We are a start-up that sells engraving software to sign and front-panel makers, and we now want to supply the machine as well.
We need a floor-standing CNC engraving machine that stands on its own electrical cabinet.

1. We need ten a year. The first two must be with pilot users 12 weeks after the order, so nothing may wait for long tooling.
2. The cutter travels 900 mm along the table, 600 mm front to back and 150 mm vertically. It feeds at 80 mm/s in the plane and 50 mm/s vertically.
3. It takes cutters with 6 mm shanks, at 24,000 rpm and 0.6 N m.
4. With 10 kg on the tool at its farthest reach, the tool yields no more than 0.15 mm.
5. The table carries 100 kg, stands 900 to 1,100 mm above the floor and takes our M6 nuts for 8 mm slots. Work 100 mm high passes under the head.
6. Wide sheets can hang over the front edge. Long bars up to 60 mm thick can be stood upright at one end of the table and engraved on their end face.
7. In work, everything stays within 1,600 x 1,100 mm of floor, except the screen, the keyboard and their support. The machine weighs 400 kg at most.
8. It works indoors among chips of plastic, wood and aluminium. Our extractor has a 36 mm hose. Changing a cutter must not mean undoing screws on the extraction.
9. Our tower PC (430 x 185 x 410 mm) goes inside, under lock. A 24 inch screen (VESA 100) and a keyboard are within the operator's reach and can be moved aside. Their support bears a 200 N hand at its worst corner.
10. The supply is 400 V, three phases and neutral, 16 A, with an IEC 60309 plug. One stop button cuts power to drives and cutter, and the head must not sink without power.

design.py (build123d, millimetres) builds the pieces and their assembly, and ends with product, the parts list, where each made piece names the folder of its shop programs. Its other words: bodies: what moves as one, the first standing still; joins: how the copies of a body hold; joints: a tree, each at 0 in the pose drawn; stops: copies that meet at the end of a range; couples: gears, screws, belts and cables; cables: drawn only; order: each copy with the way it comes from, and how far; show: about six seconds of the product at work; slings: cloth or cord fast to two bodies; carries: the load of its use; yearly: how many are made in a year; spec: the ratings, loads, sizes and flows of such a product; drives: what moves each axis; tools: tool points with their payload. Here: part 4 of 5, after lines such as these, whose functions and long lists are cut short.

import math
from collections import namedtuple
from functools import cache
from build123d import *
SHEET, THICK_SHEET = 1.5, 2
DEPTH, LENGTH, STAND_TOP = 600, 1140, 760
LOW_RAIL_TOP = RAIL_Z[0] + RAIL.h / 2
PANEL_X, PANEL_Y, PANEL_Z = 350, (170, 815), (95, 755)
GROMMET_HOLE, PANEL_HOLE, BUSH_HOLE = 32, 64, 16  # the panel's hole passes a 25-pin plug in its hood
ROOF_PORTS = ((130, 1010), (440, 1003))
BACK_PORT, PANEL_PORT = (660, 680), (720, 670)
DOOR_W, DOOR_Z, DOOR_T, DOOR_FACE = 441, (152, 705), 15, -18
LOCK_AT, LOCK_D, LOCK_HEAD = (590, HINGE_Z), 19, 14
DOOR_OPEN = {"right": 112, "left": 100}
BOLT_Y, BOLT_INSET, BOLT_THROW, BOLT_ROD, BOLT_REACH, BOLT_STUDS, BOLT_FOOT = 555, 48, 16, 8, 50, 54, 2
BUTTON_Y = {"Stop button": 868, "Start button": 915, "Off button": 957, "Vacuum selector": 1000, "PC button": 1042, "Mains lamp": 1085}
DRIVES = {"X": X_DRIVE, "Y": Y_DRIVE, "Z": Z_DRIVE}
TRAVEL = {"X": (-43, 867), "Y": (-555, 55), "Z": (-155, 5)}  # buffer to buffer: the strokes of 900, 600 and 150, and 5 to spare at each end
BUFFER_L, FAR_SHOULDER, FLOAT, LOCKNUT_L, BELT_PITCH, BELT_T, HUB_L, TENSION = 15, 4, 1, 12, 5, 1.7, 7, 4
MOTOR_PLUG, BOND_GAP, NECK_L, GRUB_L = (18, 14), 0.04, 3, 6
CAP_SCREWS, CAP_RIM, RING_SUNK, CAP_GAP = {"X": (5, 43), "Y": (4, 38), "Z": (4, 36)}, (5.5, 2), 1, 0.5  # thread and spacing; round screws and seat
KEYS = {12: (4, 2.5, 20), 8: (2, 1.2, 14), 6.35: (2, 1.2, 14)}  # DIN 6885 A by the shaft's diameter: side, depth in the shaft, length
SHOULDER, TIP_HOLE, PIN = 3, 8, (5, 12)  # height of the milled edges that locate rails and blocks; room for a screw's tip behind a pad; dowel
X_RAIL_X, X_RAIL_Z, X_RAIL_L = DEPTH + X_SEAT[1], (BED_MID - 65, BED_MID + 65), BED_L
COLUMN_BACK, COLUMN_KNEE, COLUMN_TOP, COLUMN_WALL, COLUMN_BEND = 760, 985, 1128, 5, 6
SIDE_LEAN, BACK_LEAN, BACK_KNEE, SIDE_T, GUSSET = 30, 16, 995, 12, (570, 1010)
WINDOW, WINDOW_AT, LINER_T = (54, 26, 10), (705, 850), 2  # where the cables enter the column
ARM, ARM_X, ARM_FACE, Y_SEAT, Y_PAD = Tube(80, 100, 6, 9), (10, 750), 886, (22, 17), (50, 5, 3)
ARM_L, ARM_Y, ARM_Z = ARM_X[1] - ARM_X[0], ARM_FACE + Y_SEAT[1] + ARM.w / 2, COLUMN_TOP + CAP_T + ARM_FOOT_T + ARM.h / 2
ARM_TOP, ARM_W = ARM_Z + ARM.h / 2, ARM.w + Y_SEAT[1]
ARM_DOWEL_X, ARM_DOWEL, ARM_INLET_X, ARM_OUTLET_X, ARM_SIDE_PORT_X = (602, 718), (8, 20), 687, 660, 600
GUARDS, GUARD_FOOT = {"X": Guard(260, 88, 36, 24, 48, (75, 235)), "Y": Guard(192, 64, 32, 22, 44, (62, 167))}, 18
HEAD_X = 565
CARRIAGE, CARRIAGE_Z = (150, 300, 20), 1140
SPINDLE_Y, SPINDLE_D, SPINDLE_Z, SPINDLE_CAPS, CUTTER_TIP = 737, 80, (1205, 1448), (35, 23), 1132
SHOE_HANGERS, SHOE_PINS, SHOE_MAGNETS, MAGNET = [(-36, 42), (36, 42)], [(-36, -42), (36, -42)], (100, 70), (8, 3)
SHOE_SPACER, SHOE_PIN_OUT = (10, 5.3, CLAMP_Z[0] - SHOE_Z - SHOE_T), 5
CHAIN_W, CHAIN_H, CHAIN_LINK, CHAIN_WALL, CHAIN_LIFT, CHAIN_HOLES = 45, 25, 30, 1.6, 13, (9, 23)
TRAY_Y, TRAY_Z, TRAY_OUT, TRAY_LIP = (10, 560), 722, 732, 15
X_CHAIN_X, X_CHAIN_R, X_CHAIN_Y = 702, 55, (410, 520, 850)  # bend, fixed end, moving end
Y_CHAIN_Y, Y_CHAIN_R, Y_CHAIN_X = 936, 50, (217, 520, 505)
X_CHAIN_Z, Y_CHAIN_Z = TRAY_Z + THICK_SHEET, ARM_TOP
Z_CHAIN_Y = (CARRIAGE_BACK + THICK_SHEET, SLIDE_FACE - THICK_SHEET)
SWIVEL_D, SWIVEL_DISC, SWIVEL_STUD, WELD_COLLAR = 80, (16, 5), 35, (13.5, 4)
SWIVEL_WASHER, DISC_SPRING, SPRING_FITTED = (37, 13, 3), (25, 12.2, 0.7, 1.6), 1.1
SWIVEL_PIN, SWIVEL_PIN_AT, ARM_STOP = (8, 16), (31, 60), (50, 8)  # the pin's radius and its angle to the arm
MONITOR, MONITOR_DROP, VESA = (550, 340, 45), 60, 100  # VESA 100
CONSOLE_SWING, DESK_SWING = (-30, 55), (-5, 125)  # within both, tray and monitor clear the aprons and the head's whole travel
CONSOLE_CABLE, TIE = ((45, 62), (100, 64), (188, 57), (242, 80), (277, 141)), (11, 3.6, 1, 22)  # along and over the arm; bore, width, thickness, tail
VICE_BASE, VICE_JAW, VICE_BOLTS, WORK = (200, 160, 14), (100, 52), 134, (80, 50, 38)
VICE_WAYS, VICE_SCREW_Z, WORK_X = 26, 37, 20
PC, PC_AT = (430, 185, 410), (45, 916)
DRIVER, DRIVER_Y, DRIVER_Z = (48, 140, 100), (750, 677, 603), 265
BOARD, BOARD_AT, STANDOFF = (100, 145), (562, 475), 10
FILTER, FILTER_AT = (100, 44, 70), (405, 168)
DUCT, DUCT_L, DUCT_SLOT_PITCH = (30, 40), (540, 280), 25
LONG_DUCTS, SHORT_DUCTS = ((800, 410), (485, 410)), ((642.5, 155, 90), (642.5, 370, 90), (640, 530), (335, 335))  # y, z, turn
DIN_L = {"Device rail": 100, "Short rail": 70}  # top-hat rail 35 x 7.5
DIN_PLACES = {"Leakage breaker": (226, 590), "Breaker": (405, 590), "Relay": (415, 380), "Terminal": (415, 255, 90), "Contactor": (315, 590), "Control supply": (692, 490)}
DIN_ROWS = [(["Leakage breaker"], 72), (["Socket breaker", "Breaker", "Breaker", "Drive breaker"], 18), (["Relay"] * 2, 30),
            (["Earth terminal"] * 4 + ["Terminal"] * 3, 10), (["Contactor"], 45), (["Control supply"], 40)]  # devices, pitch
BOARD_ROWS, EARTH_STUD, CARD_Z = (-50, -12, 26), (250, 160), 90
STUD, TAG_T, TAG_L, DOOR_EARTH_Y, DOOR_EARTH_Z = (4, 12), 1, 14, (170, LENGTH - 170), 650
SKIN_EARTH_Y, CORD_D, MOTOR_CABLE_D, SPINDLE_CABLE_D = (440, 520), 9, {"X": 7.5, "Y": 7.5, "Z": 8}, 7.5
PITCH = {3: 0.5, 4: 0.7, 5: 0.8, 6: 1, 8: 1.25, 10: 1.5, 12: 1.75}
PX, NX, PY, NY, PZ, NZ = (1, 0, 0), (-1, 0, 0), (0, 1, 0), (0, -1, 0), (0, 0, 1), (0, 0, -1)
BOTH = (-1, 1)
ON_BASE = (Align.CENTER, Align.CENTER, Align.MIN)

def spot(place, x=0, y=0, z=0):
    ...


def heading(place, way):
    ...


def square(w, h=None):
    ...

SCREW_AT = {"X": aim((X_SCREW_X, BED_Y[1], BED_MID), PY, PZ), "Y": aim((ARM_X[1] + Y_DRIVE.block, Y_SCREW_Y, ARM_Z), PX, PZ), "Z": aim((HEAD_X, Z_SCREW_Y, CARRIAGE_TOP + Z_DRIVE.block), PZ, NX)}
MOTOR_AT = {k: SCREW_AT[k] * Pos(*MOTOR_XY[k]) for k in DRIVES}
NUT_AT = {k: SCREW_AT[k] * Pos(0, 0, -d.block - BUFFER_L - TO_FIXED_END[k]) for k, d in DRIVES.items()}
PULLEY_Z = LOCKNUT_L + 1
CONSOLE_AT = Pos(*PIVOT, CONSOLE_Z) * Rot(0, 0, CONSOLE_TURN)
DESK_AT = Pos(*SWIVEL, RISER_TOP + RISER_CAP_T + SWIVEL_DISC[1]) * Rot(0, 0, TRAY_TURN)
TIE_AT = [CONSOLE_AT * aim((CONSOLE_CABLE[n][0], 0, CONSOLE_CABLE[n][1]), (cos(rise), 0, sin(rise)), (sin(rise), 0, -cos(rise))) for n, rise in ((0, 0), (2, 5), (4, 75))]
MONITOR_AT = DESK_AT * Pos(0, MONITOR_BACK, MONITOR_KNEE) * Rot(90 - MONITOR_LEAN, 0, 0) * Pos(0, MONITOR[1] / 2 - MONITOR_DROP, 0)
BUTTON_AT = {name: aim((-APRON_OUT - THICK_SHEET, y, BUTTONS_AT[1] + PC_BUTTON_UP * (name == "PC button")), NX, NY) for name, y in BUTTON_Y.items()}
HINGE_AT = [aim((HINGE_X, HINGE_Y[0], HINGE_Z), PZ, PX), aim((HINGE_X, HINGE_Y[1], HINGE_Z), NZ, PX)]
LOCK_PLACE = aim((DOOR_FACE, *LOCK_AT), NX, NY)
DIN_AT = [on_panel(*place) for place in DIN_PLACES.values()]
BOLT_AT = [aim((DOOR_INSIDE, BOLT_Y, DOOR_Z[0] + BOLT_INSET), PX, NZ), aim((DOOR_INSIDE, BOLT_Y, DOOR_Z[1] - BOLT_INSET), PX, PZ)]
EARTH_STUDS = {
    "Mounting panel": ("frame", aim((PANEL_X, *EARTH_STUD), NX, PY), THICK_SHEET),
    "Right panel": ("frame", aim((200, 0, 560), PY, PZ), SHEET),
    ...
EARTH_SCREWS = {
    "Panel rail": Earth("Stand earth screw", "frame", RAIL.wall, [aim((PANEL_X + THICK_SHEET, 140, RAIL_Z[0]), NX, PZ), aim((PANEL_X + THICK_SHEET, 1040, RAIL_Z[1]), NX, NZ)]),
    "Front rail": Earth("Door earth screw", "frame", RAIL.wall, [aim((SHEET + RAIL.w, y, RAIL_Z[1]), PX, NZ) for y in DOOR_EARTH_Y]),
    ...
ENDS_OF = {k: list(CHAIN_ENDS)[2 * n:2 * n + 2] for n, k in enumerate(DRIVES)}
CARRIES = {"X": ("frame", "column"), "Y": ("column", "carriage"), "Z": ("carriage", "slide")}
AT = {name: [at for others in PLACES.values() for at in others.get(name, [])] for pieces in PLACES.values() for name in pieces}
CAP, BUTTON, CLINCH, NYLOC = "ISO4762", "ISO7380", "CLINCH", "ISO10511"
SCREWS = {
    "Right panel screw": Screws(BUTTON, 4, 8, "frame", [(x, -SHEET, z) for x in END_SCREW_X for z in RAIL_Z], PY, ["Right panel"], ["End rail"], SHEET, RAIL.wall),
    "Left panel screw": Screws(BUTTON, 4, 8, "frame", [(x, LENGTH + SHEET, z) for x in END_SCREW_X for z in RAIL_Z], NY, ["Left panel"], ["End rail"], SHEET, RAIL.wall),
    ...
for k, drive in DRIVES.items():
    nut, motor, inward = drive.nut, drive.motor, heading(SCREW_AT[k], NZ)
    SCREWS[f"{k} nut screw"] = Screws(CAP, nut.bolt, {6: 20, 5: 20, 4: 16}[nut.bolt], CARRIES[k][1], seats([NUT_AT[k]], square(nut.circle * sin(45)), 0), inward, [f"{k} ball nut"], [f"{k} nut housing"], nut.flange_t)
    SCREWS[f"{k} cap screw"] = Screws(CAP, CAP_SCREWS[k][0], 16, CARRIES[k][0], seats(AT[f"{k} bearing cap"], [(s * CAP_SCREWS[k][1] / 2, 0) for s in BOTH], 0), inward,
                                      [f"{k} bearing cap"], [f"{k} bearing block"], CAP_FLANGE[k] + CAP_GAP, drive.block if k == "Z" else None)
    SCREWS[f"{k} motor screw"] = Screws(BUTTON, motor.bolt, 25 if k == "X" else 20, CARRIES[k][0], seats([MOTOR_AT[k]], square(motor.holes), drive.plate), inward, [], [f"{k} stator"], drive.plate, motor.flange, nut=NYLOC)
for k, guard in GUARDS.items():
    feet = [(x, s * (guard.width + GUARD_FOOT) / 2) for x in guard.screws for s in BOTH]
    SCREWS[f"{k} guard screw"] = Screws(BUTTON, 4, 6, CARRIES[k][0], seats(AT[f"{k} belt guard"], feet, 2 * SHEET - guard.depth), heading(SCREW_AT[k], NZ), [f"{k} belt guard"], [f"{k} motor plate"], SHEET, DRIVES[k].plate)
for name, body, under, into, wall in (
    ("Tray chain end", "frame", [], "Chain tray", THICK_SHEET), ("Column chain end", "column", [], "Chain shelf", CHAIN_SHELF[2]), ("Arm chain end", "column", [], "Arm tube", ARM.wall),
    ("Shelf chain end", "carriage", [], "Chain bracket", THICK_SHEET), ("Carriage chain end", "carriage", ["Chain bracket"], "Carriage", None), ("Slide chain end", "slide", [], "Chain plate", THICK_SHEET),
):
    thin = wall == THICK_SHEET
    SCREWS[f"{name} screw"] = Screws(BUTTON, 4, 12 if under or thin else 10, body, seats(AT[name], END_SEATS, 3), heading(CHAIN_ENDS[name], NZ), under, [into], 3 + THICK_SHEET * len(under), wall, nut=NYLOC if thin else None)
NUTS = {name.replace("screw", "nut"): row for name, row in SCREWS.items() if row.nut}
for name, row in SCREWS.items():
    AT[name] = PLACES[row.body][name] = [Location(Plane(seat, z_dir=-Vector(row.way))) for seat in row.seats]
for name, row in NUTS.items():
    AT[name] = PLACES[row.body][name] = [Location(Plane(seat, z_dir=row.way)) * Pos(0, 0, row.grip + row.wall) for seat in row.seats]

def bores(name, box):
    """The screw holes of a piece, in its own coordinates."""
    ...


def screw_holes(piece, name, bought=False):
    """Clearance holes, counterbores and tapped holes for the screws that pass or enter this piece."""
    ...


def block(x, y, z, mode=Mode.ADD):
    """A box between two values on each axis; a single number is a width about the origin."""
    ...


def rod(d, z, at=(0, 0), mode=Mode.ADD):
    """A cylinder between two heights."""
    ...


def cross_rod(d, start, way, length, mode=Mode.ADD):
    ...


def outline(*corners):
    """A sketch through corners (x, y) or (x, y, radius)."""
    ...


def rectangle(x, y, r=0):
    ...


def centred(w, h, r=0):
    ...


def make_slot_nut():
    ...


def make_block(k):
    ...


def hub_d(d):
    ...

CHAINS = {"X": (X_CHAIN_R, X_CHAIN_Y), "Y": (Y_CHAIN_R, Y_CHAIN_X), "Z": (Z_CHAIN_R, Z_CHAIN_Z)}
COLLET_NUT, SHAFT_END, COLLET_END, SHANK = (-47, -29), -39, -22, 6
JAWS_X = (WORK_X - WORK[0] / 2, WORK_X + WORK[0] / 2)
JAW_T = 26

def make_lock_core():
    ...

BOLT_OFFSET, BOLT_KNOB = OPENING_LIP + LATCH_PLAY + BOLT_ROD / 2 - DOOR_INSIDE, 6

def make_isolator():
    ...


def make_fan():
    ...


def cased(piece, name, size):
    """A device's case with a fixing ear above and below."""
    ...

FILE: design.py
@cache
def make_mains_filter():
    with BuildPart() as piece:
        cased(piece, "Mains filter", FILTER)
    return piece.part


@cache
def make_interface_board():
    """Three rows of screw terminals, and the 25-pin socket."""
    with BuildPart() as piece:
        block(*BOARD, (0, 1.6))
        with Locations(*((0, y, 1.6) for y in BOARD_ROWS)):
            Box(78, 11, 14, align=ON_BASE)
        with Locations(*((x, y, 1.6) for x in (-26, 0, 26) for y in (-31, 7, 44))):
            Box(13, 9, 2.5, align=ON_BASE)
        block(53, (56, 68), (1.6, 14))
        screw_holes(piece, "Interface board", True)
    return piece.part


@cache
def duct(length):
    with BuildPart() as piece:
        block(DUCT[0], length, (0, DUCT[1]))
        block(DUCT[0] - 3, length, (1.5, DUCT[1] - 1.5), Mode.SUBTRACT)
        with Locations((0, 0, DUCT[1] / 2)), GridLocations(0, DUCT_SLOT_PITCH, 1, length // DUCT_SLOT_PITCH):
            Box(DUCT[0], 10, DUCT[1] - 10, mode=Mode.SUBTRACT)
    return piece.part


@cache
def top_hat(name):
    side = [(13.5, 0), (13.5, 6.5), (17.5, 6.5), (17.5, 7.5), (12.5, 7.5), (12.5, 1)]
    with BuildPart() as piece:
        extrude(Plane.YZ * outline(*side, *((-y, z) for y, z in side[::-1])), DIN_L[name] / 2, both=True)
        screw_holes(piece, name, True)
    return piece.part


@cache
def rail_device(width, high, deep, nose):
    """A device whose foot hooks behind the rail's two lips."""
    with BuildPart() as piece:
        block(width, high, (4, deep))
        block(width, nose, (deep, deep + 14))
        block(width, 35, (6.5, 7.5), Mode.SUBTRACT)
        block(width, 33.8, (4, 6.5), Mode.SUBTRACT)
        block(width / 2, 8, (deep + 14, deep + 19))
    return piece.part


@cache
def make_computer():
    (deep, wide, high), feet = PC, 4
    with BuildPart() as piece:
        block((12, deep), wide, (feet, high))
        extrude(Plane.YZ.offset(-2) * rectangle((14 - wide / 2, wide / 2 - 14), (feet + 14, high - 14), 10), 14)
        for x, y in square(deep - 90, wide - 40):
            rod(20, (0, feet), (deep / 2 + x, y))
        for z in (high - 70, high - 115):
            block((-2, -1), 146, (z, z + 41), Mode.SUBTRACT)
        cross_rod(20, (-4, 0, 170), PX, 3)
        block((deep - 130, deep), 101, (CARD_Z, CARD_Z + 14), Mode.SUBTRACT)
    return piece.part


@cache
def make_computer_bezel():
    _, wide, high = PC
    with BuildPart() as piece:
        extrude(Plane.YZ * rectangle((-wide / 2, wide / 2), (4, high), 12), 12)
        extrude(Plane.YZ * rectangle((14 - wide / 2, wide / 2 - 14), (18, high - 14), 10), 12, mode=Mode.SUBTRACT)
    return piece.part


@cache
def make_motion_card():
    """PCI card with its logic chip and 25-pin socket."""
    with BuildPart() as piece:
        block((-130, 0), 101, (0, 1.6))
        block((-85, -60), 25, (1.6, 4))
        block((-12, 6), 53, (1.6, 14))
    return piece.part


@cache
def make_monitor():
    """A seam runs round the bezel; its lower bar has a raised middle and the lit power key."""
    w, h, t = MONITOR
    with BuildPart() as piece:
        loft([centred(w - 120, h - 90, 20), Plane.XY.offset(t - 22) * centred(w, h, 8)])
        extrude(Plane.XY.offset(t - 22) * centred(w, h, 8), 22)
        block(w - 30, (35 - h / 2, h / 2 - 14), (t - 3, t), Mode.SUBTRACT)
        extrude(Plane.XY.offset(t - 12) * (centred(w, h, 8) - centred(w - 2, h - 2, 7)), 1, mode=Mode.SUBTRACT)
        extrude(Plane.XY.offset(t) * rectangle((-40, 40), (6 - h / 2, 35 - h / 2), 3), 1.5, dir=PZ)
        rod(10, (t, t + 1), (w / 2 - 14, 30 - h / 2))
        screw_holes(piece, "Monitor", True)
    return piece.part


@cache
def make_screen():
    w, h, t = MONITOR
    with BuildPart() as piece:
        block(w - 30, (35 - h / 2, h / 2 - 14), (t - 3, t - 2))
    return piece.part


@cache
def make_keyboard():
    with BuildPart() as piece:
        extrude(Plane.XY.offset(3) * centred(450, 150, 10), 13)
        with GridLocations(400, 120, 2, 2):
            Cylinder(6, 3, align=ON_BASE)
        with Locations(*((19 * n - 207, 19 * row - 50, 16) for n in (*range(15), 15.4, 16.4, 17.4, 18.8, 19.8, 20.8, 21.8) for row in (0, 1, 2, 3, 4, 5.4))):
            Box(15, 15, 6, align=ON_BASE)
        block((-157, -48), (-57.5, -42.5), (16, 22))
    return piece.part


@cache
def make_mouse():
    with BuildPart() as piece:
        with BuildSketch():
            SlotOverall(110, 62, rotation=90)
        extrude(amount=32)
        fillet(piece.edges().group_by(Axis.Z)[-1], 22)
        block(1, (5, 56), (18, 33), Mode.SUBTRACT)
        cross_rod(20, (-3.5, 26, 24), PX, 7)
    return piece.part


# ==== The product

WHITE, BLACK, GREY = "#d3d5d1 paint", "#1c1c1f paint", "#5b616a plastic"
DARK, RED, BLUE = "#19191b plastic", "#c8202a plastic", "#23357f"
STEEL, SHEET_STEEL, ALUMINIUM, EXTRUSION = "mild steel S235", "steel DC01", "aluminium 6061-T6", "aluminium 6063-T6"
MADE = {
    (STEEL, WHITE): ["Right front leg", "Left front leg", "Rear leg", "Leg plate", "Front rail", "Rear rail", "End rail", "Panel rail", "Floor bar", "Pivot plate", "Pivot lug", "Rear beam", "Front beam", "End bearer", "Bearer", "X rail seat",
                     "Apron lug", "Saddle", "Column cheek", "Column side", "Column back", "Column cap", "Chain shelf", "Arm tube", "Upper Y seat", "Lower Y seat", "Tip plate", "Hinge strip",
                     "Arm stop", "X screw pad", "Arm foot", "Y screw pad"],
    (SHEET_STEEL, WHITE): ["Right panel", "Left panel", "Back panel", "Roof", "Sill", "Lintel", "PC shelf", "Chain tray", "Right door", "Left door", "Right apron", "Button apron", "End apron", "Chip gutter"],
    (STEEL, BLACK): ["Console arm", "Console riser", "Console bush", "Riser cap", "Monitor bracket"],
    (SHEET_STEEL, BLACK): ["X belt guard", "Y belt guard"],
    (STEEL, "blackened steel"): ["X bearing block", "X end block", "X nut housing", "X motor plate", "Y motor plate", "Y bearing block", "Y end block", "Y nut housing", "X bearing cap", "Y bearing cap", "Z bearing cap"],
    ("galvanised steel DX51D", "zinc steel"): ["Mounting panel", "Chain bracket", "Chain plate", "Switch flag"],
    ("stainless steel 304", "stainless steel"): ["Keyboard tray"],
    (EXTRUSION, "anodised aluminium"): ["Table plank", "Upper end profile", "Lower end profile"],
    (ALUMINIUM, "aluminium"): ["Table pad", "End pad", "Vice plate", "Carriage", "Slide", "Z bearing block", "Z end block", "Z nut housing", "Z motor plate", "Spindle clamp", "Clamp cap"],
    ("aluminium 5052-H32", "#26262a paint"): ["Button panel"],
    ("acrylic", DARK): ["Tip cap"],
    ("acetal (POM)", DARK): ["Swivel disc"],
    ("PVC", GREY): ["Dust shoe", "Shoe floor"],
}


def bought(name, finish=None, grams=None, material=None, **more):
    return {key: value for key, value in {"bought": name, "finish": finish, "grams": grams, "material": material, **more}.items() if value}


def thread(male, d, pitch, start, end):
    return {"male": male, "d": d, "pitch": pitch, "from": start, "to": end}


def tapped(name, shape):
    return [thread(False, hole.d, PITCH[hole.d], hole.at, Vector(hole.at) + Vector(hole.way) * hole.tap) for hole in bores(name, shape.bounding_box()) if hole.tap]


PANEL_THREAD = [thread(True, 22, 1, (0, 0, 0), (0, 0, -36))]
SPINDLE = "air-cooled motor spindle 80 mm, 1.5 kW, 220 V three-phase 5 A, 24000 rpm, ER16"
HINGES, LOCK, STOP, COMPUTER = "piano hinge 550 x 40, black", "cam lock 19 mm", "emergency stop button 22 mm, two break contacts 24 V 6 A", "tower PC 230 V 300 W"
DOOR_BOLT = "offset door bolt 8 mm, throw 16, with spring detents"
DISPLAY, STEPPER_DRIVER, VICE, BRUSH = "24 inch monitor 24 V 30 W, VESA 100", "three-phase stepper driver 60 V 8.3 A", "machine vice 100 mm", "strip brush, 50 mm nylon bristles"
BOUGHT = {
    "Levelling foot": bought("levelling foot M12, pad 50", DARK, 110, "steel", threads=[thread(True, 12, 1.75, (0, 0, 50), (0, 0, 5))]),
    "Foot nut": bought("ISO4035 M12"),
    "Bed pad": bought("rubber machine pad 50 x 20", "black rubber", material="rubber NBR"),
    "Grommet": bought("grommet 32 for 1.5 sheet", "black rubber", material="rubber EPDM"),
    "Panel grommet": bought(f"grommet {PANEL_HOLE} for 2 sheet", "black rubber", material="rubber EPDM"),
    "Inlet bush": bought("push-in grommet for a hole of 25, 32 long", "black rubber", material="rubber EPDM"),
    "Outlet bush": bought("push-in grommet for a hole of 25, 8 long", "black rubber", material="rubber EPDM"),
    "Cable bush": bought("push-in grommet for a hole of 16", "black rubber", material="rubber EPDM"),
    "Access plug": bought("push-in plug for a hole of 16", "#d3d5d1 plastic", material="rubber EPDM"),
    "Window liner": bought("rubber edge channel for 12 plate, 143 long", "black rubber", material="rubber EPDM"),
    "Cable tie": bought("cable tie 100 x 3.6", "white plastic", material="PA6", flexible=True),
    "Mains plug": bought("mains plug IEC 60309, 3P+N+E, 400 V 16 A", RED, 150),
    "Hinge": bought(HINGES, BLACK, material="steel"),
    "Right hinge leaf": bought(HINGES, BLACK, material="steel"),
    "Left hinge leaf": bought(HINGES, BLACK, material="steel"),
    "Door catch": bought("magnetic door catch 15 N", DARK, 25),
    "Door bolt": bought(DOOR_BOLT, "zinc steel", material="steel"),
    "Bolt rod": bought(DOOR_BOLT, "zinc steel", material="steel"),
    **{name: bought(f"STUD M{STUD[0]}x{STUD[1]}", WHITE) for name in ("Bolt stud", "Earth stud")},
    **{name: bought(f"{NYLOC} M{STUD[0]}") for name in ("Bolt nut", "Earth nut")},
    "Earth tag": bought("toothed ring terminal M4, 2.5 mm2", "zinc steel", material="brass"),
    "Lock barrel": bought(LOCK, BLACK, material="zinc", threads=[thread(True, LOCK_D, 1, (0, 0, 0), (0, 0, -DOOR_T))]),
    "Lock core": bought(LOCK, BLACK, material="zinc", threads=tapped("Lock core", make_lock_core())),
    "Lock nut": bought("panel nut M19 x 1", "zinc steel", material="steel", threads=[thread(False, LOCK_D, 1, (0, 0, 0), (0, 0, 4))]),
    "Lock tongue": bought("tongue 45 with 8 mm square", "zinc steel", material="steel"),
    "Isolator": bought("rotary mains isolator, four-pole, 400 V 25 A", DARK, 120, threads=tapped("Isolator", make_isolator())),
    "Isolator plate": bought("isolator front plate 54 x 54", "#c9c9c6 plastic"),
    "Isolator knob": bought("isolator knob for 6 mm square", DARK),
    "Gland": bought("GLAND M16", "#cfcfc8 plastic"),
    "Gland nut": bought("gland lock nut M16 x 1.5", "#cfcfc8 plastic", threads=[thread(False, 16, 1.5, (0, 0, 0), (0, 0, 5))]),
    "Gland plug": bought("blanking plug for a gland M16", "#cfcfc8 plastic", material="rubber EPDM"),
    "Socket": bought("lidded panel socket 230 V 16 A", BLUE + " plastic", 70),
    "Fan": bought("fan 120 mm with finger guard, 24 V 3 W", DARK, 160, threads=tapped("Fan", make_fan())),
    "Pivot bolt": bought("hexagon bolt ISO 4014, M12 x 100, with a plain shank", "zinc steel", material="steel", threads=[thread(True, 12, PITCH[12], (0, 0, -70), (0, 0, -100))]),
    "Pivot nut": bought("ISO10511 M12"),
    "Pivot washer": bought("NYLON M12"),
    "Swivel stud": bought(f"weld stud ISO 13918 RD, M12 x {SWIVEL_STUD}, unplated", "steel", material=STEEL, threads=[thread(True, 12, PITCH[12], (0, 0, WELD_COLLAR[1]), (0, 0, SWIVEL_STUD))]),
    "Swivel pin": bought("ISO2338 {}x{}".format(*SWIVEL_PIN)),
    "Swivel washer": bought("large washer ISO 7093, {} x {} x {}".format(*SWIVEL_WASHER), "zinc steel", material="steel"),
    "Swivel spring": bought("disc spring DIN 2093 C, {} x {} x {}, free height {}, 550 N at {}".format(*DISC_SPRING, SPRING_FITTED), "blackened steel", material="spring steel", flexible=True),
    "Swivel nut": bought("ISO10511 M12"),
    "Stepper driver": bought(STEPPER_DRIVER, BLACK, 520, "aluminium"),
    "Driver plug": bought(STEPPER_DRIVER, "#3f9a5c plastic", 20),
    "Drive supply": bought("power supply 230 V to 60 V 10 A 600 W", "zinc steel", 1400, "steel"),
    "Inverter": bought("frequency inverter 230 V 1.5 kW 7 A, 400 Hz", "#35343c plastic", 1900),
    "Mains filter": bought("mains filter, three phases and neutral, 400 V 16 A", BLACK, 520, "steel"),
    "Board standoff": bought("spacer 6 x 3.2 x 10", "#e6e3d6 plastic", material="PA6"),
    "Interface board": bought("step and direction interface board, 5 axes, 32 inputs, 16 outputs, 24 V 3 W", "#2e7d46 plastic", 190, "FR4"),
    "Long duct": bought("self-adhesive slotted wiring duct 30 x 40 x 540", "#8d8a85 plastic", material="PVC"),
    "Short duct": bought("self-adhesive slotted wiring duct 30 x 40 x 280", "#8d8a85 plastic", material="PVC"),
    **{name: bought(f"top-hat rail 35 x 7.5 x {length}", "zinc steel", material="steel") for name, length in DIN_L.items()},
    "Leakage breaker": bought("clip-on residual current breaker, four-pole, type F, 400 V 25 A, 30 mA", "#e4e4e0 plastic", 360),
    "Socket breaker": bought("clip-on circuit breaker (fuse) 230 V C10", "#e4e4e0 plastic", 110),
    "Breaker": bought("clip-on circuit breaker (fuse) 230 V C6", "#e4e4e0 plastic", 110),
    "Drive breaker": bought("clip-on circuit breaker (fuse) 230 V C16", "#e4e4e0 plastic", 110),
    "Contactor": bought("clip-on contactor 400 V 18 A, coil 24 V, two auxiliary make contacts", "#d6d6d2 plastic", 340),
    "Control supply": bought("clip-on power supply 230 V to 24 V 4 A", "#e4e4e0 plastic", 480),
    "Relay": bought("clip-on relay 230 V 16 A, coil 24 V", "#b9c4cf plastic", 80),
    "Terminal": bought("clip-on terminal block 4 mm2 32 A", "#5c5256 plastic", 18),
    "Earth terminal": bought("clip-on earth terminal block 4 mm2, one core to each clamp", "#8db52d plastic", 25),
    "Computer": bought(COMPUTER, BLACK, 7600, "steel"),
    "Computer bezel": bought(COMPUTER, "#b8babc plastic", 120),
    "Motion card": bought("PCI motion card, FPGA, 5 V 2 W", "#2e7d46 plastic", 80, "FR4"),
    "Stop button": bought(STOP, "#e3c520 plastic", 45, threads=PANEL_THREAD),
    "Stop mushroom": bought(STOP, RED, 15),
    "Start button": bought("push button 22 mm, make contact 24 V 3 A", "#1d7a5f plastic", 30, threads=PANEL_THREAD),
    "Off button": bought("push button 22 mm, break contact 24 V 3 A", RED, 30, threads=PANEL_THREAD),
    "Vacuum selector": bought("selector switch 22 mm, 24 V 3 A", DARK, 35, threads=PANEL_THREAD),
    "PC button": bought("square push button 22 mm, 5 V 1 A", "#e4e4e0 plastic", 25, threads=PANEL_THREAD),
    "Mains lamp": bought("pilot lamp 22 mm, LED 24 V 0.5 W", "#b3173f plastic", 20, threads=PANEL_THREAD),
    "Button nut": bought("panel nut M22 x 1", DARK, threads=[thread(False, 22, 1, (0, 0, 0), (0, 0, 4))]),
    "Slot nut": bought("T-slot nut M6, slot 8", "zinc steel", material="steel", threads=tapped("Slot nut", make_slot_nut())),
    "Vice": bought(VICE, BLUE + " paint", material="cast iron", threads=[thread(False, 14, 2, (-VICE_BASE[0] / 2, 0, VICE_SCREW_Z), (24 - VICE_BASE[0] / 2, 0, VICE_SCREW_Z))]),
    "Vice jaw": bought(VICE, BLUE + " paint", material="cast iron"),
    "Jaw plate": bought(VICE, "steel", material="hardened steel"),
    "Vice spindle": bought(VICE, "steel", material="steel", threads=[thread(True, 14, 2, (-VICE_BASE[0] / 2 - 5, 0, VICE_SCREW_Z), (JAWS_X[0] - JAW_T - 2, 0, VICE_SCREW_Z))]),
    "Workpiece": bought("aluminium blank 80 x 50 x 38", "aluminium", material="aluminium", prop=True),
    "Arm dowel": bought(f"ISO2338 {ARM_DOWEL[0]}x{ARM_DOWEL[1]}"),
    **{name: bought("ISO2338 {}x{}".format(*PIN)) for name in ("Carriage dowel", "Clamp dowel", "Shoe dowel")},
    **{name: bought("MAGNET {}x{}".format(*MAGNET)) for name in ("Shoe magnet", "Floor magnet")},
    "Shoe spacer": bought("spacer {} x {} x {}".format(*SHOE_SPACER), "aluminium", material="aluminium"),
    "Z bumper": bought("FOOT 10x3"),
    "Spindle stator": bought(SPINDLE, "stainless steel", 2500, "stainless steel"),
    "Spindle top": bought(SPINDLE, BLACK, 250, "aluminium"),
    "Spindle nose": bought(SPINDLE, BLACK, 450, "aluminium"),
    "Spindle rotor": bought(SPINDLE, "steel", 900, "steel", threads=[thread(True, 22, 1.5, (0, 0, SHAFT_END), (0, 0, SHAFT_END + 14))]),
    "Cutter": bought("carbide engraving cutter, shank 6, 60 degrees", "steel", material="hardened steel"),
    "Collet": bought("spring collet ER16, 6 mm", "steel", material="spring steel"),
    "Collet nut": bought("collet nut ER16, M22 x 1.5", "blackened steel", material="steel", threads=[thread(False, 22, 1.5, (0, 0, COLLET_NUT[1]), (0, 0, SHAFT_END - 3))]),
    "Brush band": bought(BRUSH, GREY, material="PVC"),
    "Brush": bought(BRUSH, "#1d1917 plastic", 35, "PA6", flexible=True),
    "Monitor": bought(DISPLAY, DARK, 3300, threads=tapped("Monitor", make_monitor())),
    "Screen": bought(DISPLAY, "#2c2d31 plastic", 600),
    "Keyboard": bought("USB keyboard 5 V 0.5 W", "#202024 plastic", 600),
    "Mouse": bought("cordless mouse", DARK, 90),
    **{name: bought(f"{row.standard} M{row.d}x{row.length}") for name, row in SCREWS.items()},
    **{name: bought(f"{row.nut} M{row.d}") for name, row in NUTS.items()},
}
for k, guide, length, rating, kilograms, pair, single in (
    ("X", "HGH20CA", X_RAIL_L, "4 N m 5 A, 60 V", 3.4, 7002, 6002),
    ("Y", "HGH15CA", ARM_L, "2 N m 5.2 A, 60 V", 1.6, 7000, 6000),
    ("Z", "HGH15CA", CARRIAGE[1], "0.9 N m 3.5 A, 60 V, with spring-applied brake 1 N m, 24 V 5 W", 1.2, 708, 608),
):
    d = DRIVES[k]
    guides, motor, screw = f"linear guide {guide}, rail {length}", f"three-phase stepper motor {d.motor.size} mm, keyed shaft, {rating}", f"ball screw {d.d} x {d.lead} with flanged nut, ends finished"
    size = " x ".join(map(str, d.bearing[:3]))
    thrust, floating = f"angular contact ball bearing {pair} ({size}), sealed, of a preloaded DB pair", f"deep groove ball bearing {single}-2RS ({size}), sealed"
    carrier, grub = f"cable chain 25 x 45, R{round(CHAINS[k][0] / 5) * 5}, with end brackets and tie combs, for the {k} axis", d.belt + 4 + HUB_L / 2
    BOUGHT |= {
        f"{k} rail": bought(guides, "steel", material="hardened steel"),
        f"{k} block": bought(guides, "steel", 300 if k == "X" else 180, "hardened steel", threads=tapped(f"{k} block", make_block(k))),
        f"{k} ball screw": bought(screw, "steel", material="hardened steel", threads=[thread(True, d.bearing[0], 1, (0, 0, PULLEY_Z), (0, 0, -RING_SUNK - 1))]),
        f"{k} ball nut": bought(screw, "steel", material="hardened steel"),
        f"{k} lock nut": bought(f"self-locking bearing nut M{d.bearing[0]} x 1", "blackened steel", material="steel", threads=[thread(False, d.bearing[0], 1, (0, 0, 0), (0, 0, LOCKNUT_L))]),
        f"{k} stator": bought(motor, BLACK, round(kilograms * 800), "steel"),
        f"{k} rotor": bought(motor, "steel", round(kilograms * 200), "steel"),
        f"{k} belt": bought(f"timing belt HTD {2 * d.centres + d.teeth * BELT_PITCH:.0f}-5M-{d.belt}", "black rubber", material="rubber CR"),
        f"{k} buffer": bought(f"polyurethane stop ring {d.buffer} x {d.d + 2} x {BUFFER_L}, 90 Shore A", DARK, material="TPU"),
        f"{k} circlip": bought(f"circlip DIN 471 for a shaft of {d.bearing[0]}", "blackened steel", material="spring steel", flexible=True),
        f"{k} switch": bought("inductive switch 24 V 0.2 W, range 4 mm, break contact", DARK, 30),
        f"{k} chain": bought(carrier, DARK, material="PA6", flexible=True),
        **{end: bought(carrier, DARK, material="PA6") for end in ENDS_OF[k]},
        **{f"{k} thrust {part} ring": bought(thrust, "steel", material="bearing steel 100Cr6") for part in ("inner", "outer")},
        **{f"{k} end {part} ring": bought(floating, "steel", material="bearing steel 100Cr6") for part in ("inner", "outer")},
        **{f"{k} {shaft} key": bought("parallel key DIN 6885 A, {0} x {0} x {2}".format(*KEYS[d.end]), "steel", material="steel C45") for shaft in ("screw", "motor")},
        **{f"{k} {shaft} grub": bought(f"ISO4026 M4x{GRUB_L}") for shaft in ("screw", "motor")},
        **{f"{k} {shaft} pulley": bought(f"timing pulley HTD 5M, {d.teeth} teeth, bore {d.end} with keyway", "aluminium", material="aluminium", threads=[thread(False, 4, 0.7, (hub_d(d) / 2, 0, grub), (d.end / 2, 0, grub))]) for shaft in ("screw", "motor")},
    }


def folder(name):
    return name.lower().replace(" ", "_")


def copies(*names):
    """Every copy of these pieces; a name with a number is that copy alone."""
    return [copy for name in names for copy in ([f"{name}-{n + 1}" for n in range(len(AT[name]))] if name in AT else [name])]


def standing(name, places):
    """The copies of a piece that stand at these places."""
    return [f"{name}-{AT[name].index(at) + 1}" for at in places]


def joined(kind, a, b):
    """Joins the copies of a to those of b: one to each, or in pairs."""
    a, b = (copies(*v) if isinstance(v, list) else copies(v) for v in (a, b))
    return [[p, q, kind] for p, q in zip(a * (len(b) if len(a) == 1 else 1), b * (len(a) if len(b) == 1 else 1))]


LEGS = ["Right front leg-1", "Left front leg-1", "Rear leg-1", "Rear leg-2"]
ON_RAILS = [list(dict.fromkeys(row)) for row, _ in DIN_ROWS]
JOINS = [
    # MIG fillet welds; the apron's corner, the hinge strips and the screw pad's seam at the bed's end are stitched and dressed flush
    *joined("weld", LEGS * 2, "Leg plate"),
    *(join for leg, rails in zip(LEGS, (["Front rail", "End rail-1", "End rail-2"], ["Front rail", "End rail-3", "End rail-4"], ["Rear rail", "End rail-1", "End rail-2"], ["Rear rail", "End rail-3", "End rail-4"])) for join in joined("weld", leg, rails)),
    *joined("weld", ["Panel rail"] * 2, "End rail"),
    *joined("weld", "Floor bar", ["Front rail-1", "Panel rail-1"]),
    *joined("weld", "Pivot plate", ["Left front leg", "Pivot lug", "Arm stop"]),
    *joined("weld", "Rear beam", ["End bearer", "Bearer", "X rail seat", "X screw pad", copies("Apron lug")[-1]]),
    *joined("weld", "Front beam", ["End bearer", "Bearer", *copies("Apron lug")[:-1]]),
    *joined("weld", "Saddle", ["Column cheek", "Column side", "Column cap"]),
    *joined("weld", "Column back", ["Column cheek", "Column side"]),
    *joined("weld", "Column cheek", ["Column cap", "Chain shelf"]),
    *joined("weld", "Arm tube", ["Upper Y seat", "Lower Y seat", "Y screw pad", "Arm foot", "Tip plate"]),
    *joined("weld", "Console arm", ["Console riser", "Console bush"]),
    *joined("weld", "Riser cap", ["Console riser", "Swivel stud"]),
    *joined("weld", "Button apron", "End apron"),
    *joined("weld", ["Right door", "Left door"], "Hinge strip"),
    *joined("glue", "Tip plate", "Tip cap"),
    *joined("glue", "Mounting panel", ["Long duct", "Short duct"]),
    *joined("glue", "Z end block", ["Z bumper", "Z end outer ring"]),
    *joined("glue", "Brush band", "Brush"),
    *joined("glue", "Dust shoe", "Shoe magnet"),
    *joined("glue", "Shoe floor", "Floor magnet"),
    *joined("magnet", "Shoe magnet", "Floor magnet"),
    *joined("glue", ["X bearing block", "X end block", "Y bearing block", "Y end block", "Z bearing block"], ["X buffer", "Y buffer", "Z buffer"]),
    *(join for name, row in NUTS.items() if row.nut == CLINCH for join in joined("press", row.into, name)),
    *joined("press", list(EARTH_STUDS), "Earth stud"),
    *joined("press", "Right door", "Bolt stud"),
    # Dowels are m6 in reamed H7, kept there by retaining compound
    *(join for pair in (("Column cap", "Arm dowel"), ("Carriage", "Carriage dowel"), ("Slide", "Clamp dowel"), ("Dust shoe", "Shoe dowel"), ("Riser cap", "Swivel pin")) for join in joined("press", *pair)),
    *joined("press", "Arm tube", "Access plug"),
    *joined("press", ["Rear beam", "Rear beam", "Arm tube"], "Cable bush"),
    *joined("press", ["Column cap", "Arm tube"], ["Inlet bush", "Outlet bush"]),
    *joined("press", "Gland-2", "Gland plug"),  # the gland's cap squeezes its seal round the plug
    *joined("press", "Isolator", "Isolator knob"),  # pushed on the square and held by the maker's own screw
    *joined("press", "Computer", "Motion card"),  # plugged into a PCI slot and held by its bracket's screw
    *(join for k in DRIVES for join in joined("snap", f"{k} circlip", f"{k} ball screw")),
    *joined("clamp", "Collet", "Cutter"),  # drawn shut by the nut's cone and the shaft's taper, with no screw across its slits
    *joined("rests", "Workpiece", "Vice"),
    *(join for rail, devices in zip(copies(*DIN_L), ON_RAILS) for join in joined("clamp", rail, devices)),
    *joined("rests", "Computer", "PC shelf"),
    *joined("rests", ["Keyboard", "Mouse"], "Keyboard tray"),
]

WAYS = {"X": NY, "Y": PX, "Z": PZ}
BOLTS = {"lower bolt": (1, PZ), "upper bolt": (2, NZ)}
JOINTS = [
    *(joint for k, (fixed, moving) in CARRIES.items() for joint in (
        {"name": k, "type": "slide", "on": fixed, "moves": moving, "at": spot(NUT_AT[k]), "axis": WAYS[k], "range": TRAVEL[k]},
        {"name": f"{k} screw", "type": "hinge", "on": fixed, "moves": f"{k} screw", "at": spot(SCREW_AT[k]), "axis": WAYS[k]},
        {"name": f"{k} rotor", "type": "hinge", "on": fixed, "moves": f"{k} rotor", "at": spot(MOTOR_AT[k]), "axis": WAYS[k]},
    )),
    {"name": "spindle", "type": "hinge", "on": "slide", "moves": "spindle", "at": (HEAD_X, SPINDLE_Y, SPINDLE_Z[0]), "axis": NZ},
    {"name": "left door", "type": "hinge", "on": "frame", "moves": "left door", "at": spot(HINGE_AT[1]), "axis": NZ, "range": (0, DOOR_OPEN["left"]), "after": {"lock": 90}},
    {"name": "right door", "type": "hinge", "on": "frame", "moves": "right door", "at": spot(HINGE_AT[0]), "axis": PZ, "range": (0, DOOR_OPEN["right"]), "after": {"lock": 90, **dict.fromkeys(BOLTS, BOLT_THROW)}},
    *({"name": name, "type": "slide", "on": "right door", "moves": name, "at": spot(BOLT_AT[n - 1], 0, 0, BOLT_OFFSET), "axis": way, "range": (0, BOLT_THROW), "holds_by": [f"Door bolt-{n}", f"Bolt rod-{n}"]} for name, (n, way) in BOLTS.items()),
    {"name": "lock", "type": "hinge", "on": "left door", "moves": "lock", "at": spot(LOCK_PLACE), "axis": PX, "range": (0, 90), "holds_by": ["Lock barrel-1", "Lock core-1"]},
    {"name": "console arm", "type": "hinge", "on": "frame", "moves": "console arm", "at": spot(CONSOLE_AT), "axis": PZ, "range": CONSOLE_SWING, "holds_by": ["Pivot washer-1", "Console bush-1"]},
    {"name": "desk", "type": "hinge", "on": "console arm", "moves": "desk", "at": spot(DESK_AT), "axis": NZ, "range": DESK_SWING, "holds_by": ["Swivel disc-1", "Monitor bracket-1"]},
]
STOPS = [
    {"joint": "X", "at": TRAVEL["X"][0], "between": ["X ball nut-1", "X buffer-1"]},
    {"joint": "X", "at": TRAVEL["X"][1], "between": ["X ball nut-1", "X buffer-2"]},
    {"joint": "Y", "at": TRAVEL["Y"][1], "between": ["Y ball nut-1", "Y buffer-1"]},
    {"joint": "Y", "at": TRAVEL["Y"][0], "between": ["Y ball nut-1", "Y buffer-2"]},
    {"joint": "Z", "at": TRAVEL["Z"][1], "between": ["Z ball nut-1", "Z buffer-1"]},
    {"joint": "Z", "at": TRAVEL["Z"][0], "between": ["Z block-1", "Z bumper-1"]},
    {"joint": "right door", "at": 0, "between": ["Right door-1", "Door catch-1"]},
    {"joint": "left door", "at": 0, "between": ["Left door-1", "Door catch-2"]},
    *({"joint": "console arm", "at": at, "between": ["Console arm-1", "Arm stop-1"]} for at in CONSOLE_SWING),
    *({"joint": "desk", "at": at, "between": ["Monitor bracket-1", "Swivel pin-1"]} for at in DESK_SWING),
    *({"joint": name, "at": at, "between": [f"Bolt rod-{n}", f"Door bolt-{n}"]} for name, (n, _) in BOLTS.items() for at in (0, BOLT_THROW)),
]
COUPLES = [couple for k, d in DRIVES.items() for couple in (
    {"follows": f"{k} screw", "drive": k, "ratio": -360 / d.lead, "between": [f"{k} ball screw-1", f"{k} ball nut-1"], "unit": True},
    {"follows": f"{k} rotor", "drive": f"{k} screw", "between": [f"{k} motor pulley-1", f"{k} screw pulley-1"], "belt": f"{k} belt-1"},
)]


def put(names, way=None, travel=40, **more):
    return {"put": copies(*([names] if isinstance(names, str) else names)), **({"from": way, "travel": travel} if way else {}), **more}


def each(names, way, travel=40):
    return [put(copy, way, travel) for copy in copies(*names)]


def drive_in(*names):
    return [put(name, tuple(-Vector(SCREWS[name].way)), SCREWS[name].length + SCREWS[name].sunk + 10) for name in names]


def from_behind(*names):
    """Those of these nuts that there are."""
    return [put(name, NUTS[name].way, 15) for name in names if name in NUTS]


def earth_point(piece):
    n, at = list(EARTH_STUDS).index(piece) + 1, EARTH_STUDS[piece][1]
    return [put(f"Earth stud-{n}", heading(at, NZ), 15), put(standing("Earth tag", [at]), heading(at, PZ), 15), put(f"Earth nut-{n}", heading(at, PZ), 15)]


def earth_screws(*pieces):
    return [step for point in map(EARTH_SCREWS.get, pieces) for step in (put(standing("Earth tag", point.places), heading(point.places[0], PZ), 15), *drive_in(point.screw))]


def group(name, steps, way=None, travel=40, **more):
    """Built aside, then fitted as one."""
    return [{"group": name, "steps": steps}, put("@" + name, way, travel, **more)]


def screw_steps(k):
    """The ball screw is fitted with its housing, blocks and bearings on the bench."""
    d, out, back = DRIVES[k], heading(SCREW_AT[k], PZ), heading(SCREW_AT[k], NZ)
    buffers = copies(f"{k} buffer")
    return [
        put([f"{k} ball screw", f"{k} ball nut"]), put(f"{k} nut housing", back, d.far + 40), *drive_in(f"{k} nut screw"),
        *group(f"{k} fixed end", [put(f"{k} bearing block"), put(buffers[0], back)], out, 100),
        *(put([f"{k} thrust inner ring-{n}", f"{k} thrust outer ring-{n}"], out, 70) for n in (1, 2)), put(f"{k} bearing cap", out, 50), *drive_in(f"{k} cap screw"), put(f"{k} lock nut", out, 50),
        *group(f"{k} floating end", [put(f"{k} end block"), put(buffers[1:] or "Z bumper", out)], back, 60),
        put([f"{k} end inner ring", f"{k} end outer ring"], back, 60), put(f"{k} circlip", back, 60),
    ]


def motor_steps(k):
    out, side = heading(SCREW_AT[k], PZ), heading(SCREW_AT[k], PX)
    plate = [put(f"{k} motor plate"), put([f"{k} stator", f"{k} rotor"], heading(SCREW_AT[k], NZ)), *drive_in(f"{k} motor screw"), *from_behind(f"{k} motor nut")]
    return [
        *group(f"{k} motor", plate, out, DRIVES[k].motor.length + 50), *drive_in(f"{k} plate screw"),
        put([f"{k} screw key", f"{k} motor key"], side, 15), put([f"{k} screw pulley", f"{k} motor pulley"], out), put([f"{k} screw grub", f"{k} motor grub"], side, 15),
        put(f"{k} belt", in_place="wound"),  # endless: it is looped over the pulleys as they go on, and tensioned by the motor's slots
        *([put(f"{k} belt guard", out), *drive_in(f"{k} guard screw")] if k in GUARDS else []),
    ]


def chain_steps(k):
    ends = [step for end in ENDS_OF[k] for step in (put(end, PZ, 50 if k == "Z" else 30), *drive_in(f"{end} screw"), *from_behind(f"{end} nut"))]
    return [*ends, put(f"{k} chain", in_place="threaded")]  # laid in and snapped onto the pins of its ends


def door_steps(side, n, fittings):
    return group(f"{side} door", [put(f"{side} door"), put(f"Hinge strip-{n}", PX), *earth_point(f"{side} door"), *fittings, put([f"Hinge-{n}", f"{side} hinge leaf"], PX), *drive_in(f"{side} door screw")], NX, 60)


ORDER = [
    *group("stand", [
        put(LEGS[0]), put(["Front rail"], PY), put(["End rail-1", "End rail-2"], PX), put(LEGS[1], PY), put(LEGS[2], PX), put(["End rail-3", "End rail-4"], PX), put("Rear rail", PX, 60), put(LEGS[3], PY, 140),
        put("Panel rail-1", NZ, 60), put("Panel rail-2", PZ, 60), put("Floor bar", NZ, 60), put(copies("Leg plate")[:4], NZ), put(copies("Leg plate")[4:], PZ),
        put("Pivot plate", NX), put("Pivot lug", NX), put("Arm stop", NX), put("Foot nut", NZ), put("Levelling foot", NZ, 60),
        *earth_screws("Panel rail", "Front rail", "Left front leg", "Rear rail")]),
    *group("panel", [
        put("Mounting panel"), *from_behind("Driver nut", "Device nut", "Device rail nut", "Board nut"), *earth_point("Mounting panel"),
        put("Panel grommet", NX), put("Long duct", NX), put("Short duct", NX), put(["Stepper driver", "Driver plug"], NX), put(["Drive supply", "Inverter", "Mains filter"], NX), *drive_in("Driver screw", "Device screw"),
        *(step for rail, at, devices in zip(copies(*DIN_L), DIN_AT, ON_RAILS) for step in group(rail.lower(), [put(rail), *each(devices, heading(at, PX), 120)], NX)),
        *drive_in("Device rail screw"), put("Board standoff", NX), put("Interface board", NX), *drive_in("Board screw")], path=[(-10, 0, 0), (0, 0, 700)]),
    put("Mounting panel screw", path=[(-220, 0, 0), (0, 0, 700)]), put("PC shelf", NX, 620), *drive_in("Shelf screw"),
    *group("computer", [put(["Computer", "Computer bezel"]), put("Motion card", PX, 150)], NX, 500),
    *group("roof", [put("Roof"), *earth_point("Roof"), put(copies("Grommet")[:2], PZ)], PZ), *drive_in("Roof screw"), put("Bed pad", PZ),
    *group("bed", [put("Rear beam"), put("X rail seat", PX), put("X screw pad", PX), put(["End bearer", "Bearer"], NX), put("Front beam", NX), put("Apron lug", NZ)], PZ),
    put("Front bed bolt", PZ, 230), put("Rear bed bolt", PZ, 230), *earth_screws("Rear beam"),
    # X axis
    put("Cable bush-1", PX), put("Cable bush-2", NX), put("X switch", PX), *drive_in("X switch screw"), put("X rail", PX), *drive_in("X rail screw"),
    *group("X screw", [*screw_steps("X"), put("Switch flag-1", PZ), *drive_in("X flag screw")], PX, 80), *drive_in("X bearing bolt"),
    *each(["X block-1", "X block-3"], PY, 320), *each(["X block-2", "X block-4"], PY, 160), *motor_steps("X"),
    *group("column", [put("Saddle"), put("Column cheek", NY), put("Column side", PX), put("Column back", PX), put("Column cap", PZ), put("Chain shelf", NY), put("Window liner", NY), *earth_screws("Column cheek")], PX, 120),
    put("X block screw", PX, 120), put("X housing screw", PX, 120),
    *group("arm", [put("Arm tube"), put(["Upper Y seat", "Lower Y seat"], NY), put("Y screw pad", NY), put("Arm foot", NZ), put("Tip plate", NX), put("Tip cap", NX)], PZ),
    put("Arm bolt", PZ, 140), *drive_in("Foot bolt"), put("Arm dowel", PZ), put("Access plug", PZ), put("Inlet bush", NZ, 40), put("Outlet bush", PZ),
    # Y axis
    put("Y rail", NY), *drive_in("Y rail screw"), *each(["Y block-1", "Y block-3"], PX, 260), *each(["Y block-2", "Y block-4"], PX, 200),
    *group("Y screw", screw_steps("Y"), NY, 140), *drive_in("Y end block screw"), *motor_steps("Y"), put("Cable bush-3", PY), put("Y switch", PZ), *drive_in("Y switch screw"),
    *group("carriage", [put("Carriage"), put("Carriage dowel", PY)], NY), *drive_in("Y block screw", "Y housing screw"), put("Switch flag-2", PZ), *drive_in("Y flag screw"),
    # Z axis
    put("Z rail", NY), *drive_in("Z rail screw"), *each(["Z block-1", "Z block-3"], PZ, 170), *each(["Z block-2", "Z block-4"], PZ, 90),
    *group("Z screw", screw_steps("Z"), NY, 80), *drive_in("Z end block screw"), *motor_steps("Z"), put("Z switch", NY), *drive_in("Z switch screw"),
    *group("slide", [put("Slide"), put("Clamp dowel", NY), put("Spindle clamp", NY), *drive_in("Clamp back screw")], NY), *drive_in("Z block screw", "Z housing screw"),
    put("Chain plate", NY), *drive_in("Chain plate screw"), put("Chain bracket", PY), *drive_in("Bracket screw"),
    *chain_steps("Y"), *chain_steps("Z"),
    put(["Spindle stator", "Spindle top", "Spindle nose", "Spindle rotor"], NY, 80), put("Clamp cap", NY), *drive_in("Clamp screw"), put("Collet", NZ), put("Collet nut", NZ), put("Cutter", NZ),
    *group("shoe", [put("Dust shoe"), put("Shoe magnet", NZ), put("Shoe dowel", NZ), put("Shoe spacer", PZ)], NZ, 110), *drive_in("Shoe screw", "Shoe pinch screw"),
    *group("brush", [put("Shoe floor"), put("Floor magnet", PZ), put(["Brush band", "Brush"], NZ), *drive_in("Right brush screw", "Front brush screw")], NZ, 70),
    # Table. The machine skims its three pads once it is wired; the end pad is faced to match, and only then do the planks go on.
    put("Chip gutter", path=[(0, 0, 5), (-150, 0, 0), (0, 0, 40)]), *drive_in("Gutter screw"), put(["Table pad", "End pad"], PZ, 20), *drive_in("Front pad screw", "Pad screw", "Rear pad screw"),
    *each(["Table plank"], PZ, 20), *drive_in("Plank screw"), put("Lower end profile", NY), put("Upper end profile", NY), *drive_in("End profile screw"),
    *each(["Slot nut"], PY, 520), put("Vice plate", NX, 300), put(["Vice", "Vice jaw", "Jaw plate", "Vice spindle"], NX, 300), *drive_in("Vice bolt", "Vice plate screw"), put("Workpiece", PZ, 35),
    # Console
    *group("console arm", [put("Console arm"), put("Console bush", PZ, 70), put("Console riser", PZ), put("Riser cap", PZ), put("Swivel stud", PZ), put("Swivel pin", PZ), *earth_screws("Console arm")], NX, 70),
    put("Pivot washer", NX), put("Pivot bolt", PZ, 110), put("Pivot nut", NZ),
    put("Right apron", NX), *group("corner apron", [put("Button apron"), *from_behind("Button panel nut"), put("End apron", PY)], (-1, 1, 0), 60), *drive_in("Apron screw"), put("Swivel disc", PZ),

    *group("desk", [put("Monitor bracket"), put("Keyboard tray", PZ, 20), *drive_in("Desk screw")], PZ), put("Swivel washer", PZ, 30), put("Swivel spring", PZ, 30), put("Swivel nut", PZ, 30),
    # Skin
    *group("back", [put("Back panel"), *earth_point("Back panel"), put("Grommet-3", PX), put("Fan", NX), *drive_in("Fan screw")], PX, 30), *drive_in("Back screw"), put("Chain tray", PX), *drive_in("Tray screw"), *chain_steps("X"),
    *group("right end", [put("Right panel"), *earth_point("Right panel"), put("Gland", NY), put("Gland nut", PY), put("Gland plug", NY), put("Isolator", PY), put("Isolator plate", NY), *drive_in("Isolator screw"), put("Isolator knob", NY)], NY, 80), *drive_in("Right panel screw"),
    *group("left end", [put("Left panel"), *from_behind("Socket nut"), *earth_point("Left panel"), put("Socket", PY), *drive_in("Socket screw")], PY), *drive_in("Left panel screw"),
    put("Sill", NX), *group("lintel", [put("Lintel"), *from_behind("Catch nut"), put("Door catch", NZ), *drive_in("Catch screw")], NX), *drive_in("Front screw"),
    *door_steps("Left", 2, [put(["Lock barrel", "Lock core"], NX), put("Lock nut", PX), put("Lock tongue", PX), *drive_in("Tongue screw")]), *door_steps("Right", 1, [put("Bolt stud", NX, 15)]), *drive_in("Hinge screw"),
    *(put([f"Door bolt-{n}", f"Bolt rod-{n}"], PX, 70) for n, _ in BOLTS.values()), put("Bolt nut", path=[(15, 0, 0), (0, 20, 0), (70, 0, 0)]),
    *group("buttons", [put("Button panel"), put([*BUTTON_Y, "Stop mushroom"], NX, 50), put("Button nut", PX)], NX, 50), *drive_in("Button panel screw"),
    put(["Monitor", "Screen"], heading(MONITOR_AT, PZ)), *drive_in("Monitor screw"), put(["Keyboard", "Mouse", "Mains plug"], PZ), put("Cable tie", in_place="tied"),
]


def run(body, *points):
    """Points of a cable on one body: x, y, z, and perhaps its direction there."""
    return [[body, p[:3], *p[3:]] for p in points]


def cable(d, *runs, finish="black rubber"):
    return {"d": d, "finish": finish, "through": [point for part in runs for point in part]}


def laid(d, *corners):
    """A fixed lead in straight runs, with a bend of three diameters' radius at each corner."""
    points = [Vector(corner) for corner in corners]
    legs = [b - a for a, b in zip(points, points[1:])]
    marks = []
    for n, (start, leg) in enumerate(zip(points, legs)):
        ends = sorted({0 if n == 0 else min(3 * d, leg.length / 2), leg.length if n == len(legs) - 1 else max(leg.length - 3 * d, leg.length / 2)})
        marks += [(*(start + leg.normalized() * along), tuple(leg.normalized())) for along in ends]
    return run("frame", *marks)


def wire(d, finish, *corners):
    return cable(d, laid(d, *corners), finish=finish)


def through_panel(d, a, b, *corners):
    """From the panel's front to its grommet, and through it."""
    x, y, z = corners[-1][0], PANEL_PORT[0] + a, PANEL_PORT[1] + b
    return laid(d, *corners, (x, corners[-1][1], z), (x, y, z), (PANEL_X + 20, y, z))


def to_column(lane, a, b):
    """Out of the cabinet and through the X chain; lane: its place across the chain; a, b: its place in round holes."""
    x, low, bend = X_CHAIN_X + lane, X_CHAIN_Z + CHAIN_LIFT, X_CHAIN_Y[0]
    return [*run("frame", *((DEPTH + dx, BACK_PORT[0] + a, BACK_PORT[1] + b, PX) for dx in (-15, 15)), (x - 12, 630 + a, 715), (x, TRAY_Y[1] + 5, low, NY), (x, bend, low, NY), (x, bend - X_CHAIN_R, low + X_CHAIN_R, PZ)),
            *run("column", *((x, y, low + 2 * X_CHAIN_R, PY) for y in (bend, X_CHAIN_Y[2])))]


def to_arm(lane, a, b):
    """On through the cheek's window and up the column."""
    x, high = X_CHAIN_X + lane, X_CHAIN_Z + CHAIN_LIFT + 2 * X_CHAIN_R
    return [*to_column(lane, a, b), *run("column", (x, ARM_FACE + SIDE_T + LINER_T, high, PY), (x - 4, ARM_Y + b, high + 50, PZ), *((ARM_INLET_X + a, ARM_Y + b, z, PZ) for z in (COLUMN_TOP - 40, ARM_TOP - ARM.h + 8)))]


def to_head(lane, a, b):
    """Out of the arm and through the Y chain."""
    y, low, bend = Y_CHAIN_Y + lane, Y_CHAIN_Z + CHAIN_LIFT, Y_CHAIN_X[0]
    high = low + 2 * Y_CHAIN_R
    return [*run("column", (ARM_OUTLET_X + a, ARM_Y + b, ARM_TOP - 3, PZ), (ARM_OUTLET_X - 40, y + 3, ARM_TOP + 36, NX), (Y_CHAIN_X[1] + 35, y, low, NX), (bend, y, low, NX), (bend - Y_CHAIN_R, y, low + Y_CHAIN_R, PZ)),
            *run("carriage", (bend, y, high, PX), (Y_CHAIN_X[2] + 33, y, high, PX))]


def motor_cable(k, *runs):
    """It goes under the panel and up behind it, apart from the signal leads."""
    y, d = DRIVER_Y[list(DRIVES).index(k)] + 12, MOTOR_CABLE_D[k]
    return cable(d, laid(d, (PLUG_X, y, DRIVER_Z - 55), (PLUG_X, y, UNDER_PANEL), (BEHIND_PANEL, y, UNDER_PANEL), (BEHIND_PANEL, y, 480)), *runs)


def to_driver(n, start, side, finish):
    """Along the duct over the drivers, and down to one's plug."""
    x, (middle, z, _) = start[0], SHORT_DUCTS[1]
    y = middle + DUCT_SLOT_PITCH * round((DRIVER_Y[n] + 12 - middle) / DUCT_SLOT_PITCH) + 2.3 * side
    lane, over = z + 2.3 * side, DRIVER_Z + DRIVER[1] / 2 + 6
    return wire(4, finish, start, (x, start[1], lane), (x, y, lane), (x, y, over), (PLUG_X, y, over), (PLUG_X, y, DRIVER_Z + 50))


def from_board(y, a, b):
    return through_panel(4, a, b, (BOARD_FACE, y, ROW_Z[2]), (296 + b / 2, y, ROW_Z[2]))


def from_button(n, name, to):
    """Down between apron and bed, through the roof, and on to the contactor, the PC, the 24 V supply or the board."""
    y, z, gap, high = BUTTON_Y[name], BUTTON_AT[name].position.Z, 1010 + 5 * n, 716 - 4 * n
    port = (ROOF_PORTS[0][0] + 2 + 5 * (n % 2), ROOF_PORTS[0][1] + 10 - 5 * ((n + 1) // 2))
    onward = {
        "PC": [(*port, LOW_RAIL_TOP + THICK_SHEET + PC[2])],
        "supply": [(*port, high), (284, port[1], high), (284, SUPPLY_Y + 4, high), (284, SUPPLY_Y + 4, SUPPLY_Z[1])],
        "board": [(*port, high), (280, port[1], high), (280, 536 + 2 * n, high), (280, 536 + 2 * n, ROW_Z[1]), (BOARD_FACE, 536 + 2 * n, ROW_Z[1])],
        "contactor": [(*port, high), (288, port[1], high), *((288, CONTACTOR_Y + 8 * (n - 2), level) for level in (high, CONTACTOR_Z[1]))],
    }[to]
    return run("frame", (-11, y, z + 5 * (n == 0), PX), (2, y, z - 16, NZ), (-8, (y + gap) / 2, 822), (-8, gap, 790, NZ), (14, gap, 770, PX), (port[0] - 25, port[1] + 8, 772, PX)) + laid(4, (*port, 754), *onward)


def to_monitor(side):
    """From the roof, in a free arc over the console's arm, to the monitor's back; side: its place in the tied pair."""
    arc = [(*spot(CONSOLE_AT, u, side, z), *[heading(at, PZ) for at in TIE_AT if (at.position - Vector(spot(CONSOLE_AT, u, 0, z))).length < 1]) for u, z in CONSOLE_CABLE]
    return [*run("frame", (ROOF_PORTS[0][0] - 7, ROOF_PORTS[0][1] + 1.5 - side, 752, PZ), (95, 1030 - side, 771, NX), (-10, 1046 - side, 767, NX)),
            *run("console arm", *arc), *run("desk", *on_console(DESK_AT, (105 - side, 52, -20), (98 - side, 62, 60), (90 - side, 85, 170)), spot(MONITOR_AT, 90 - side, -20, 0))]


def tail(at):
    """Where a lead leaves an earth tag."""
    return spot(at, TAG_L, 0, 2.1)


def earth(at, *corners):
    return wire(3, EARTH, tail(at), spot(at, TAG_L + 12, 0, 2.1), *corners)


def door_strap(side, n):
    """A loop that is long enough for the open door."""
    (body, on_door, _), on_rail, y = EARTH_STUDS[f"{side} door"], EARTH_SCREWS["Front rail"].places[n], DOOR_EARTH_Y[n]
    return cable(3, run("frame", (*tail(on_rail), NZ), (tail(on_rail)[0], y, 625, NZ)), run(body, (15, y, 580, NX), (*tail(on_door), PZ)), finish=EARTH)


def motor_plug(k):
    return (*spot(MOTOR_AT[k], 0, 0, -DRIVES[k].motor.length - MOTOR_PLUG[1]), heading(MOTOR_AT[k], PZ))


def on_console(place, *points):
    return [spot(place, *p) for p in points]


BOARD_FACE, PLUG_X, PC_BACK, UNDER_PANEL, BEHIND_PANEL = PANEL_X - STANDOFF - 15.6, PANEL_X - DRIVER[2] - 6, PC_AT[0] + PC[0], 72, 420
ROW_Z, ROW_Y = [BOARD_AT[1] + row for row in BOARD_ROWS], [BOARD_AT[0] + s * 39 for s in BOTH]
BREAKER_Y, RELAY_Y = ([at.position.Y for at in places] for places in (AT["Socket breaker"] + AT["Breaker"] + AT["Drive breaker"], AT["Relay"]))
PANEL_EARTH, RIGHT_EARTH, LEFT_EARTH, BACK_EARTH, ROOF_EARTH = (EARTH_STUDS[name][1] for name in ("Mounting panel", "Right panel", "Left panel", "Back panel", "Roof"))
STAND_EARTH, BED_STRAP, BACK_STRAP, ROOF_STRAP, BED_EARTH, COLUMN_EARTH, LEG_EARTH, CONSOLE_EARTH = (
    at for name in ("Panel rail", "Rear rail", "Rear beam", "Column cheek", "Left front leg", "Console arm") for at in EARTH_SCREWS[name].places)
BREAKER_Z, CONTACTOR_Z, RELAY_Z, SUPPLY_Z = ([DIN_PLACES[name][1] + s * half for s in BOTH] for name, half in (("Breaker", 41), ("Contactor", 38.5), ("Relay", 39), ("Control supply", 62.5)))
LEAKAGE_Y, CONTACTOR_Y, SUPPLY_Y = (DIN_PLACES[name][0] for name in ("Leakage breaker", "Contactor", "Control supply"))
TRUNK_Y, RISER_Y, BRANCH_Y, TERMINAL_Y = LONG_DUCTS[1][0], SHORT_DUCTS[2][0], SHORT_DUCTS[3][0], [DIN_PLACES["Terminal"][0] + s * 30 for s in BOTH]
FILTER_Y = [FILTER_AT[0] + s * FILTER[0] / 2 for s in BOTH]
SOCKET_BACK = LENGTH + SHEET - 32
Z_UP, Z_DOWN = Z_CHAIN_Y[0] + CHAIN_LIFT, Z_CHAIN_Y[1] - CHAIN_LIFT
BROWN, SIGNAL, CORD, EARTH = "#5a3a28 plastic", "#8a8c90 plastic", "black rubber", "#8db52d plastic"
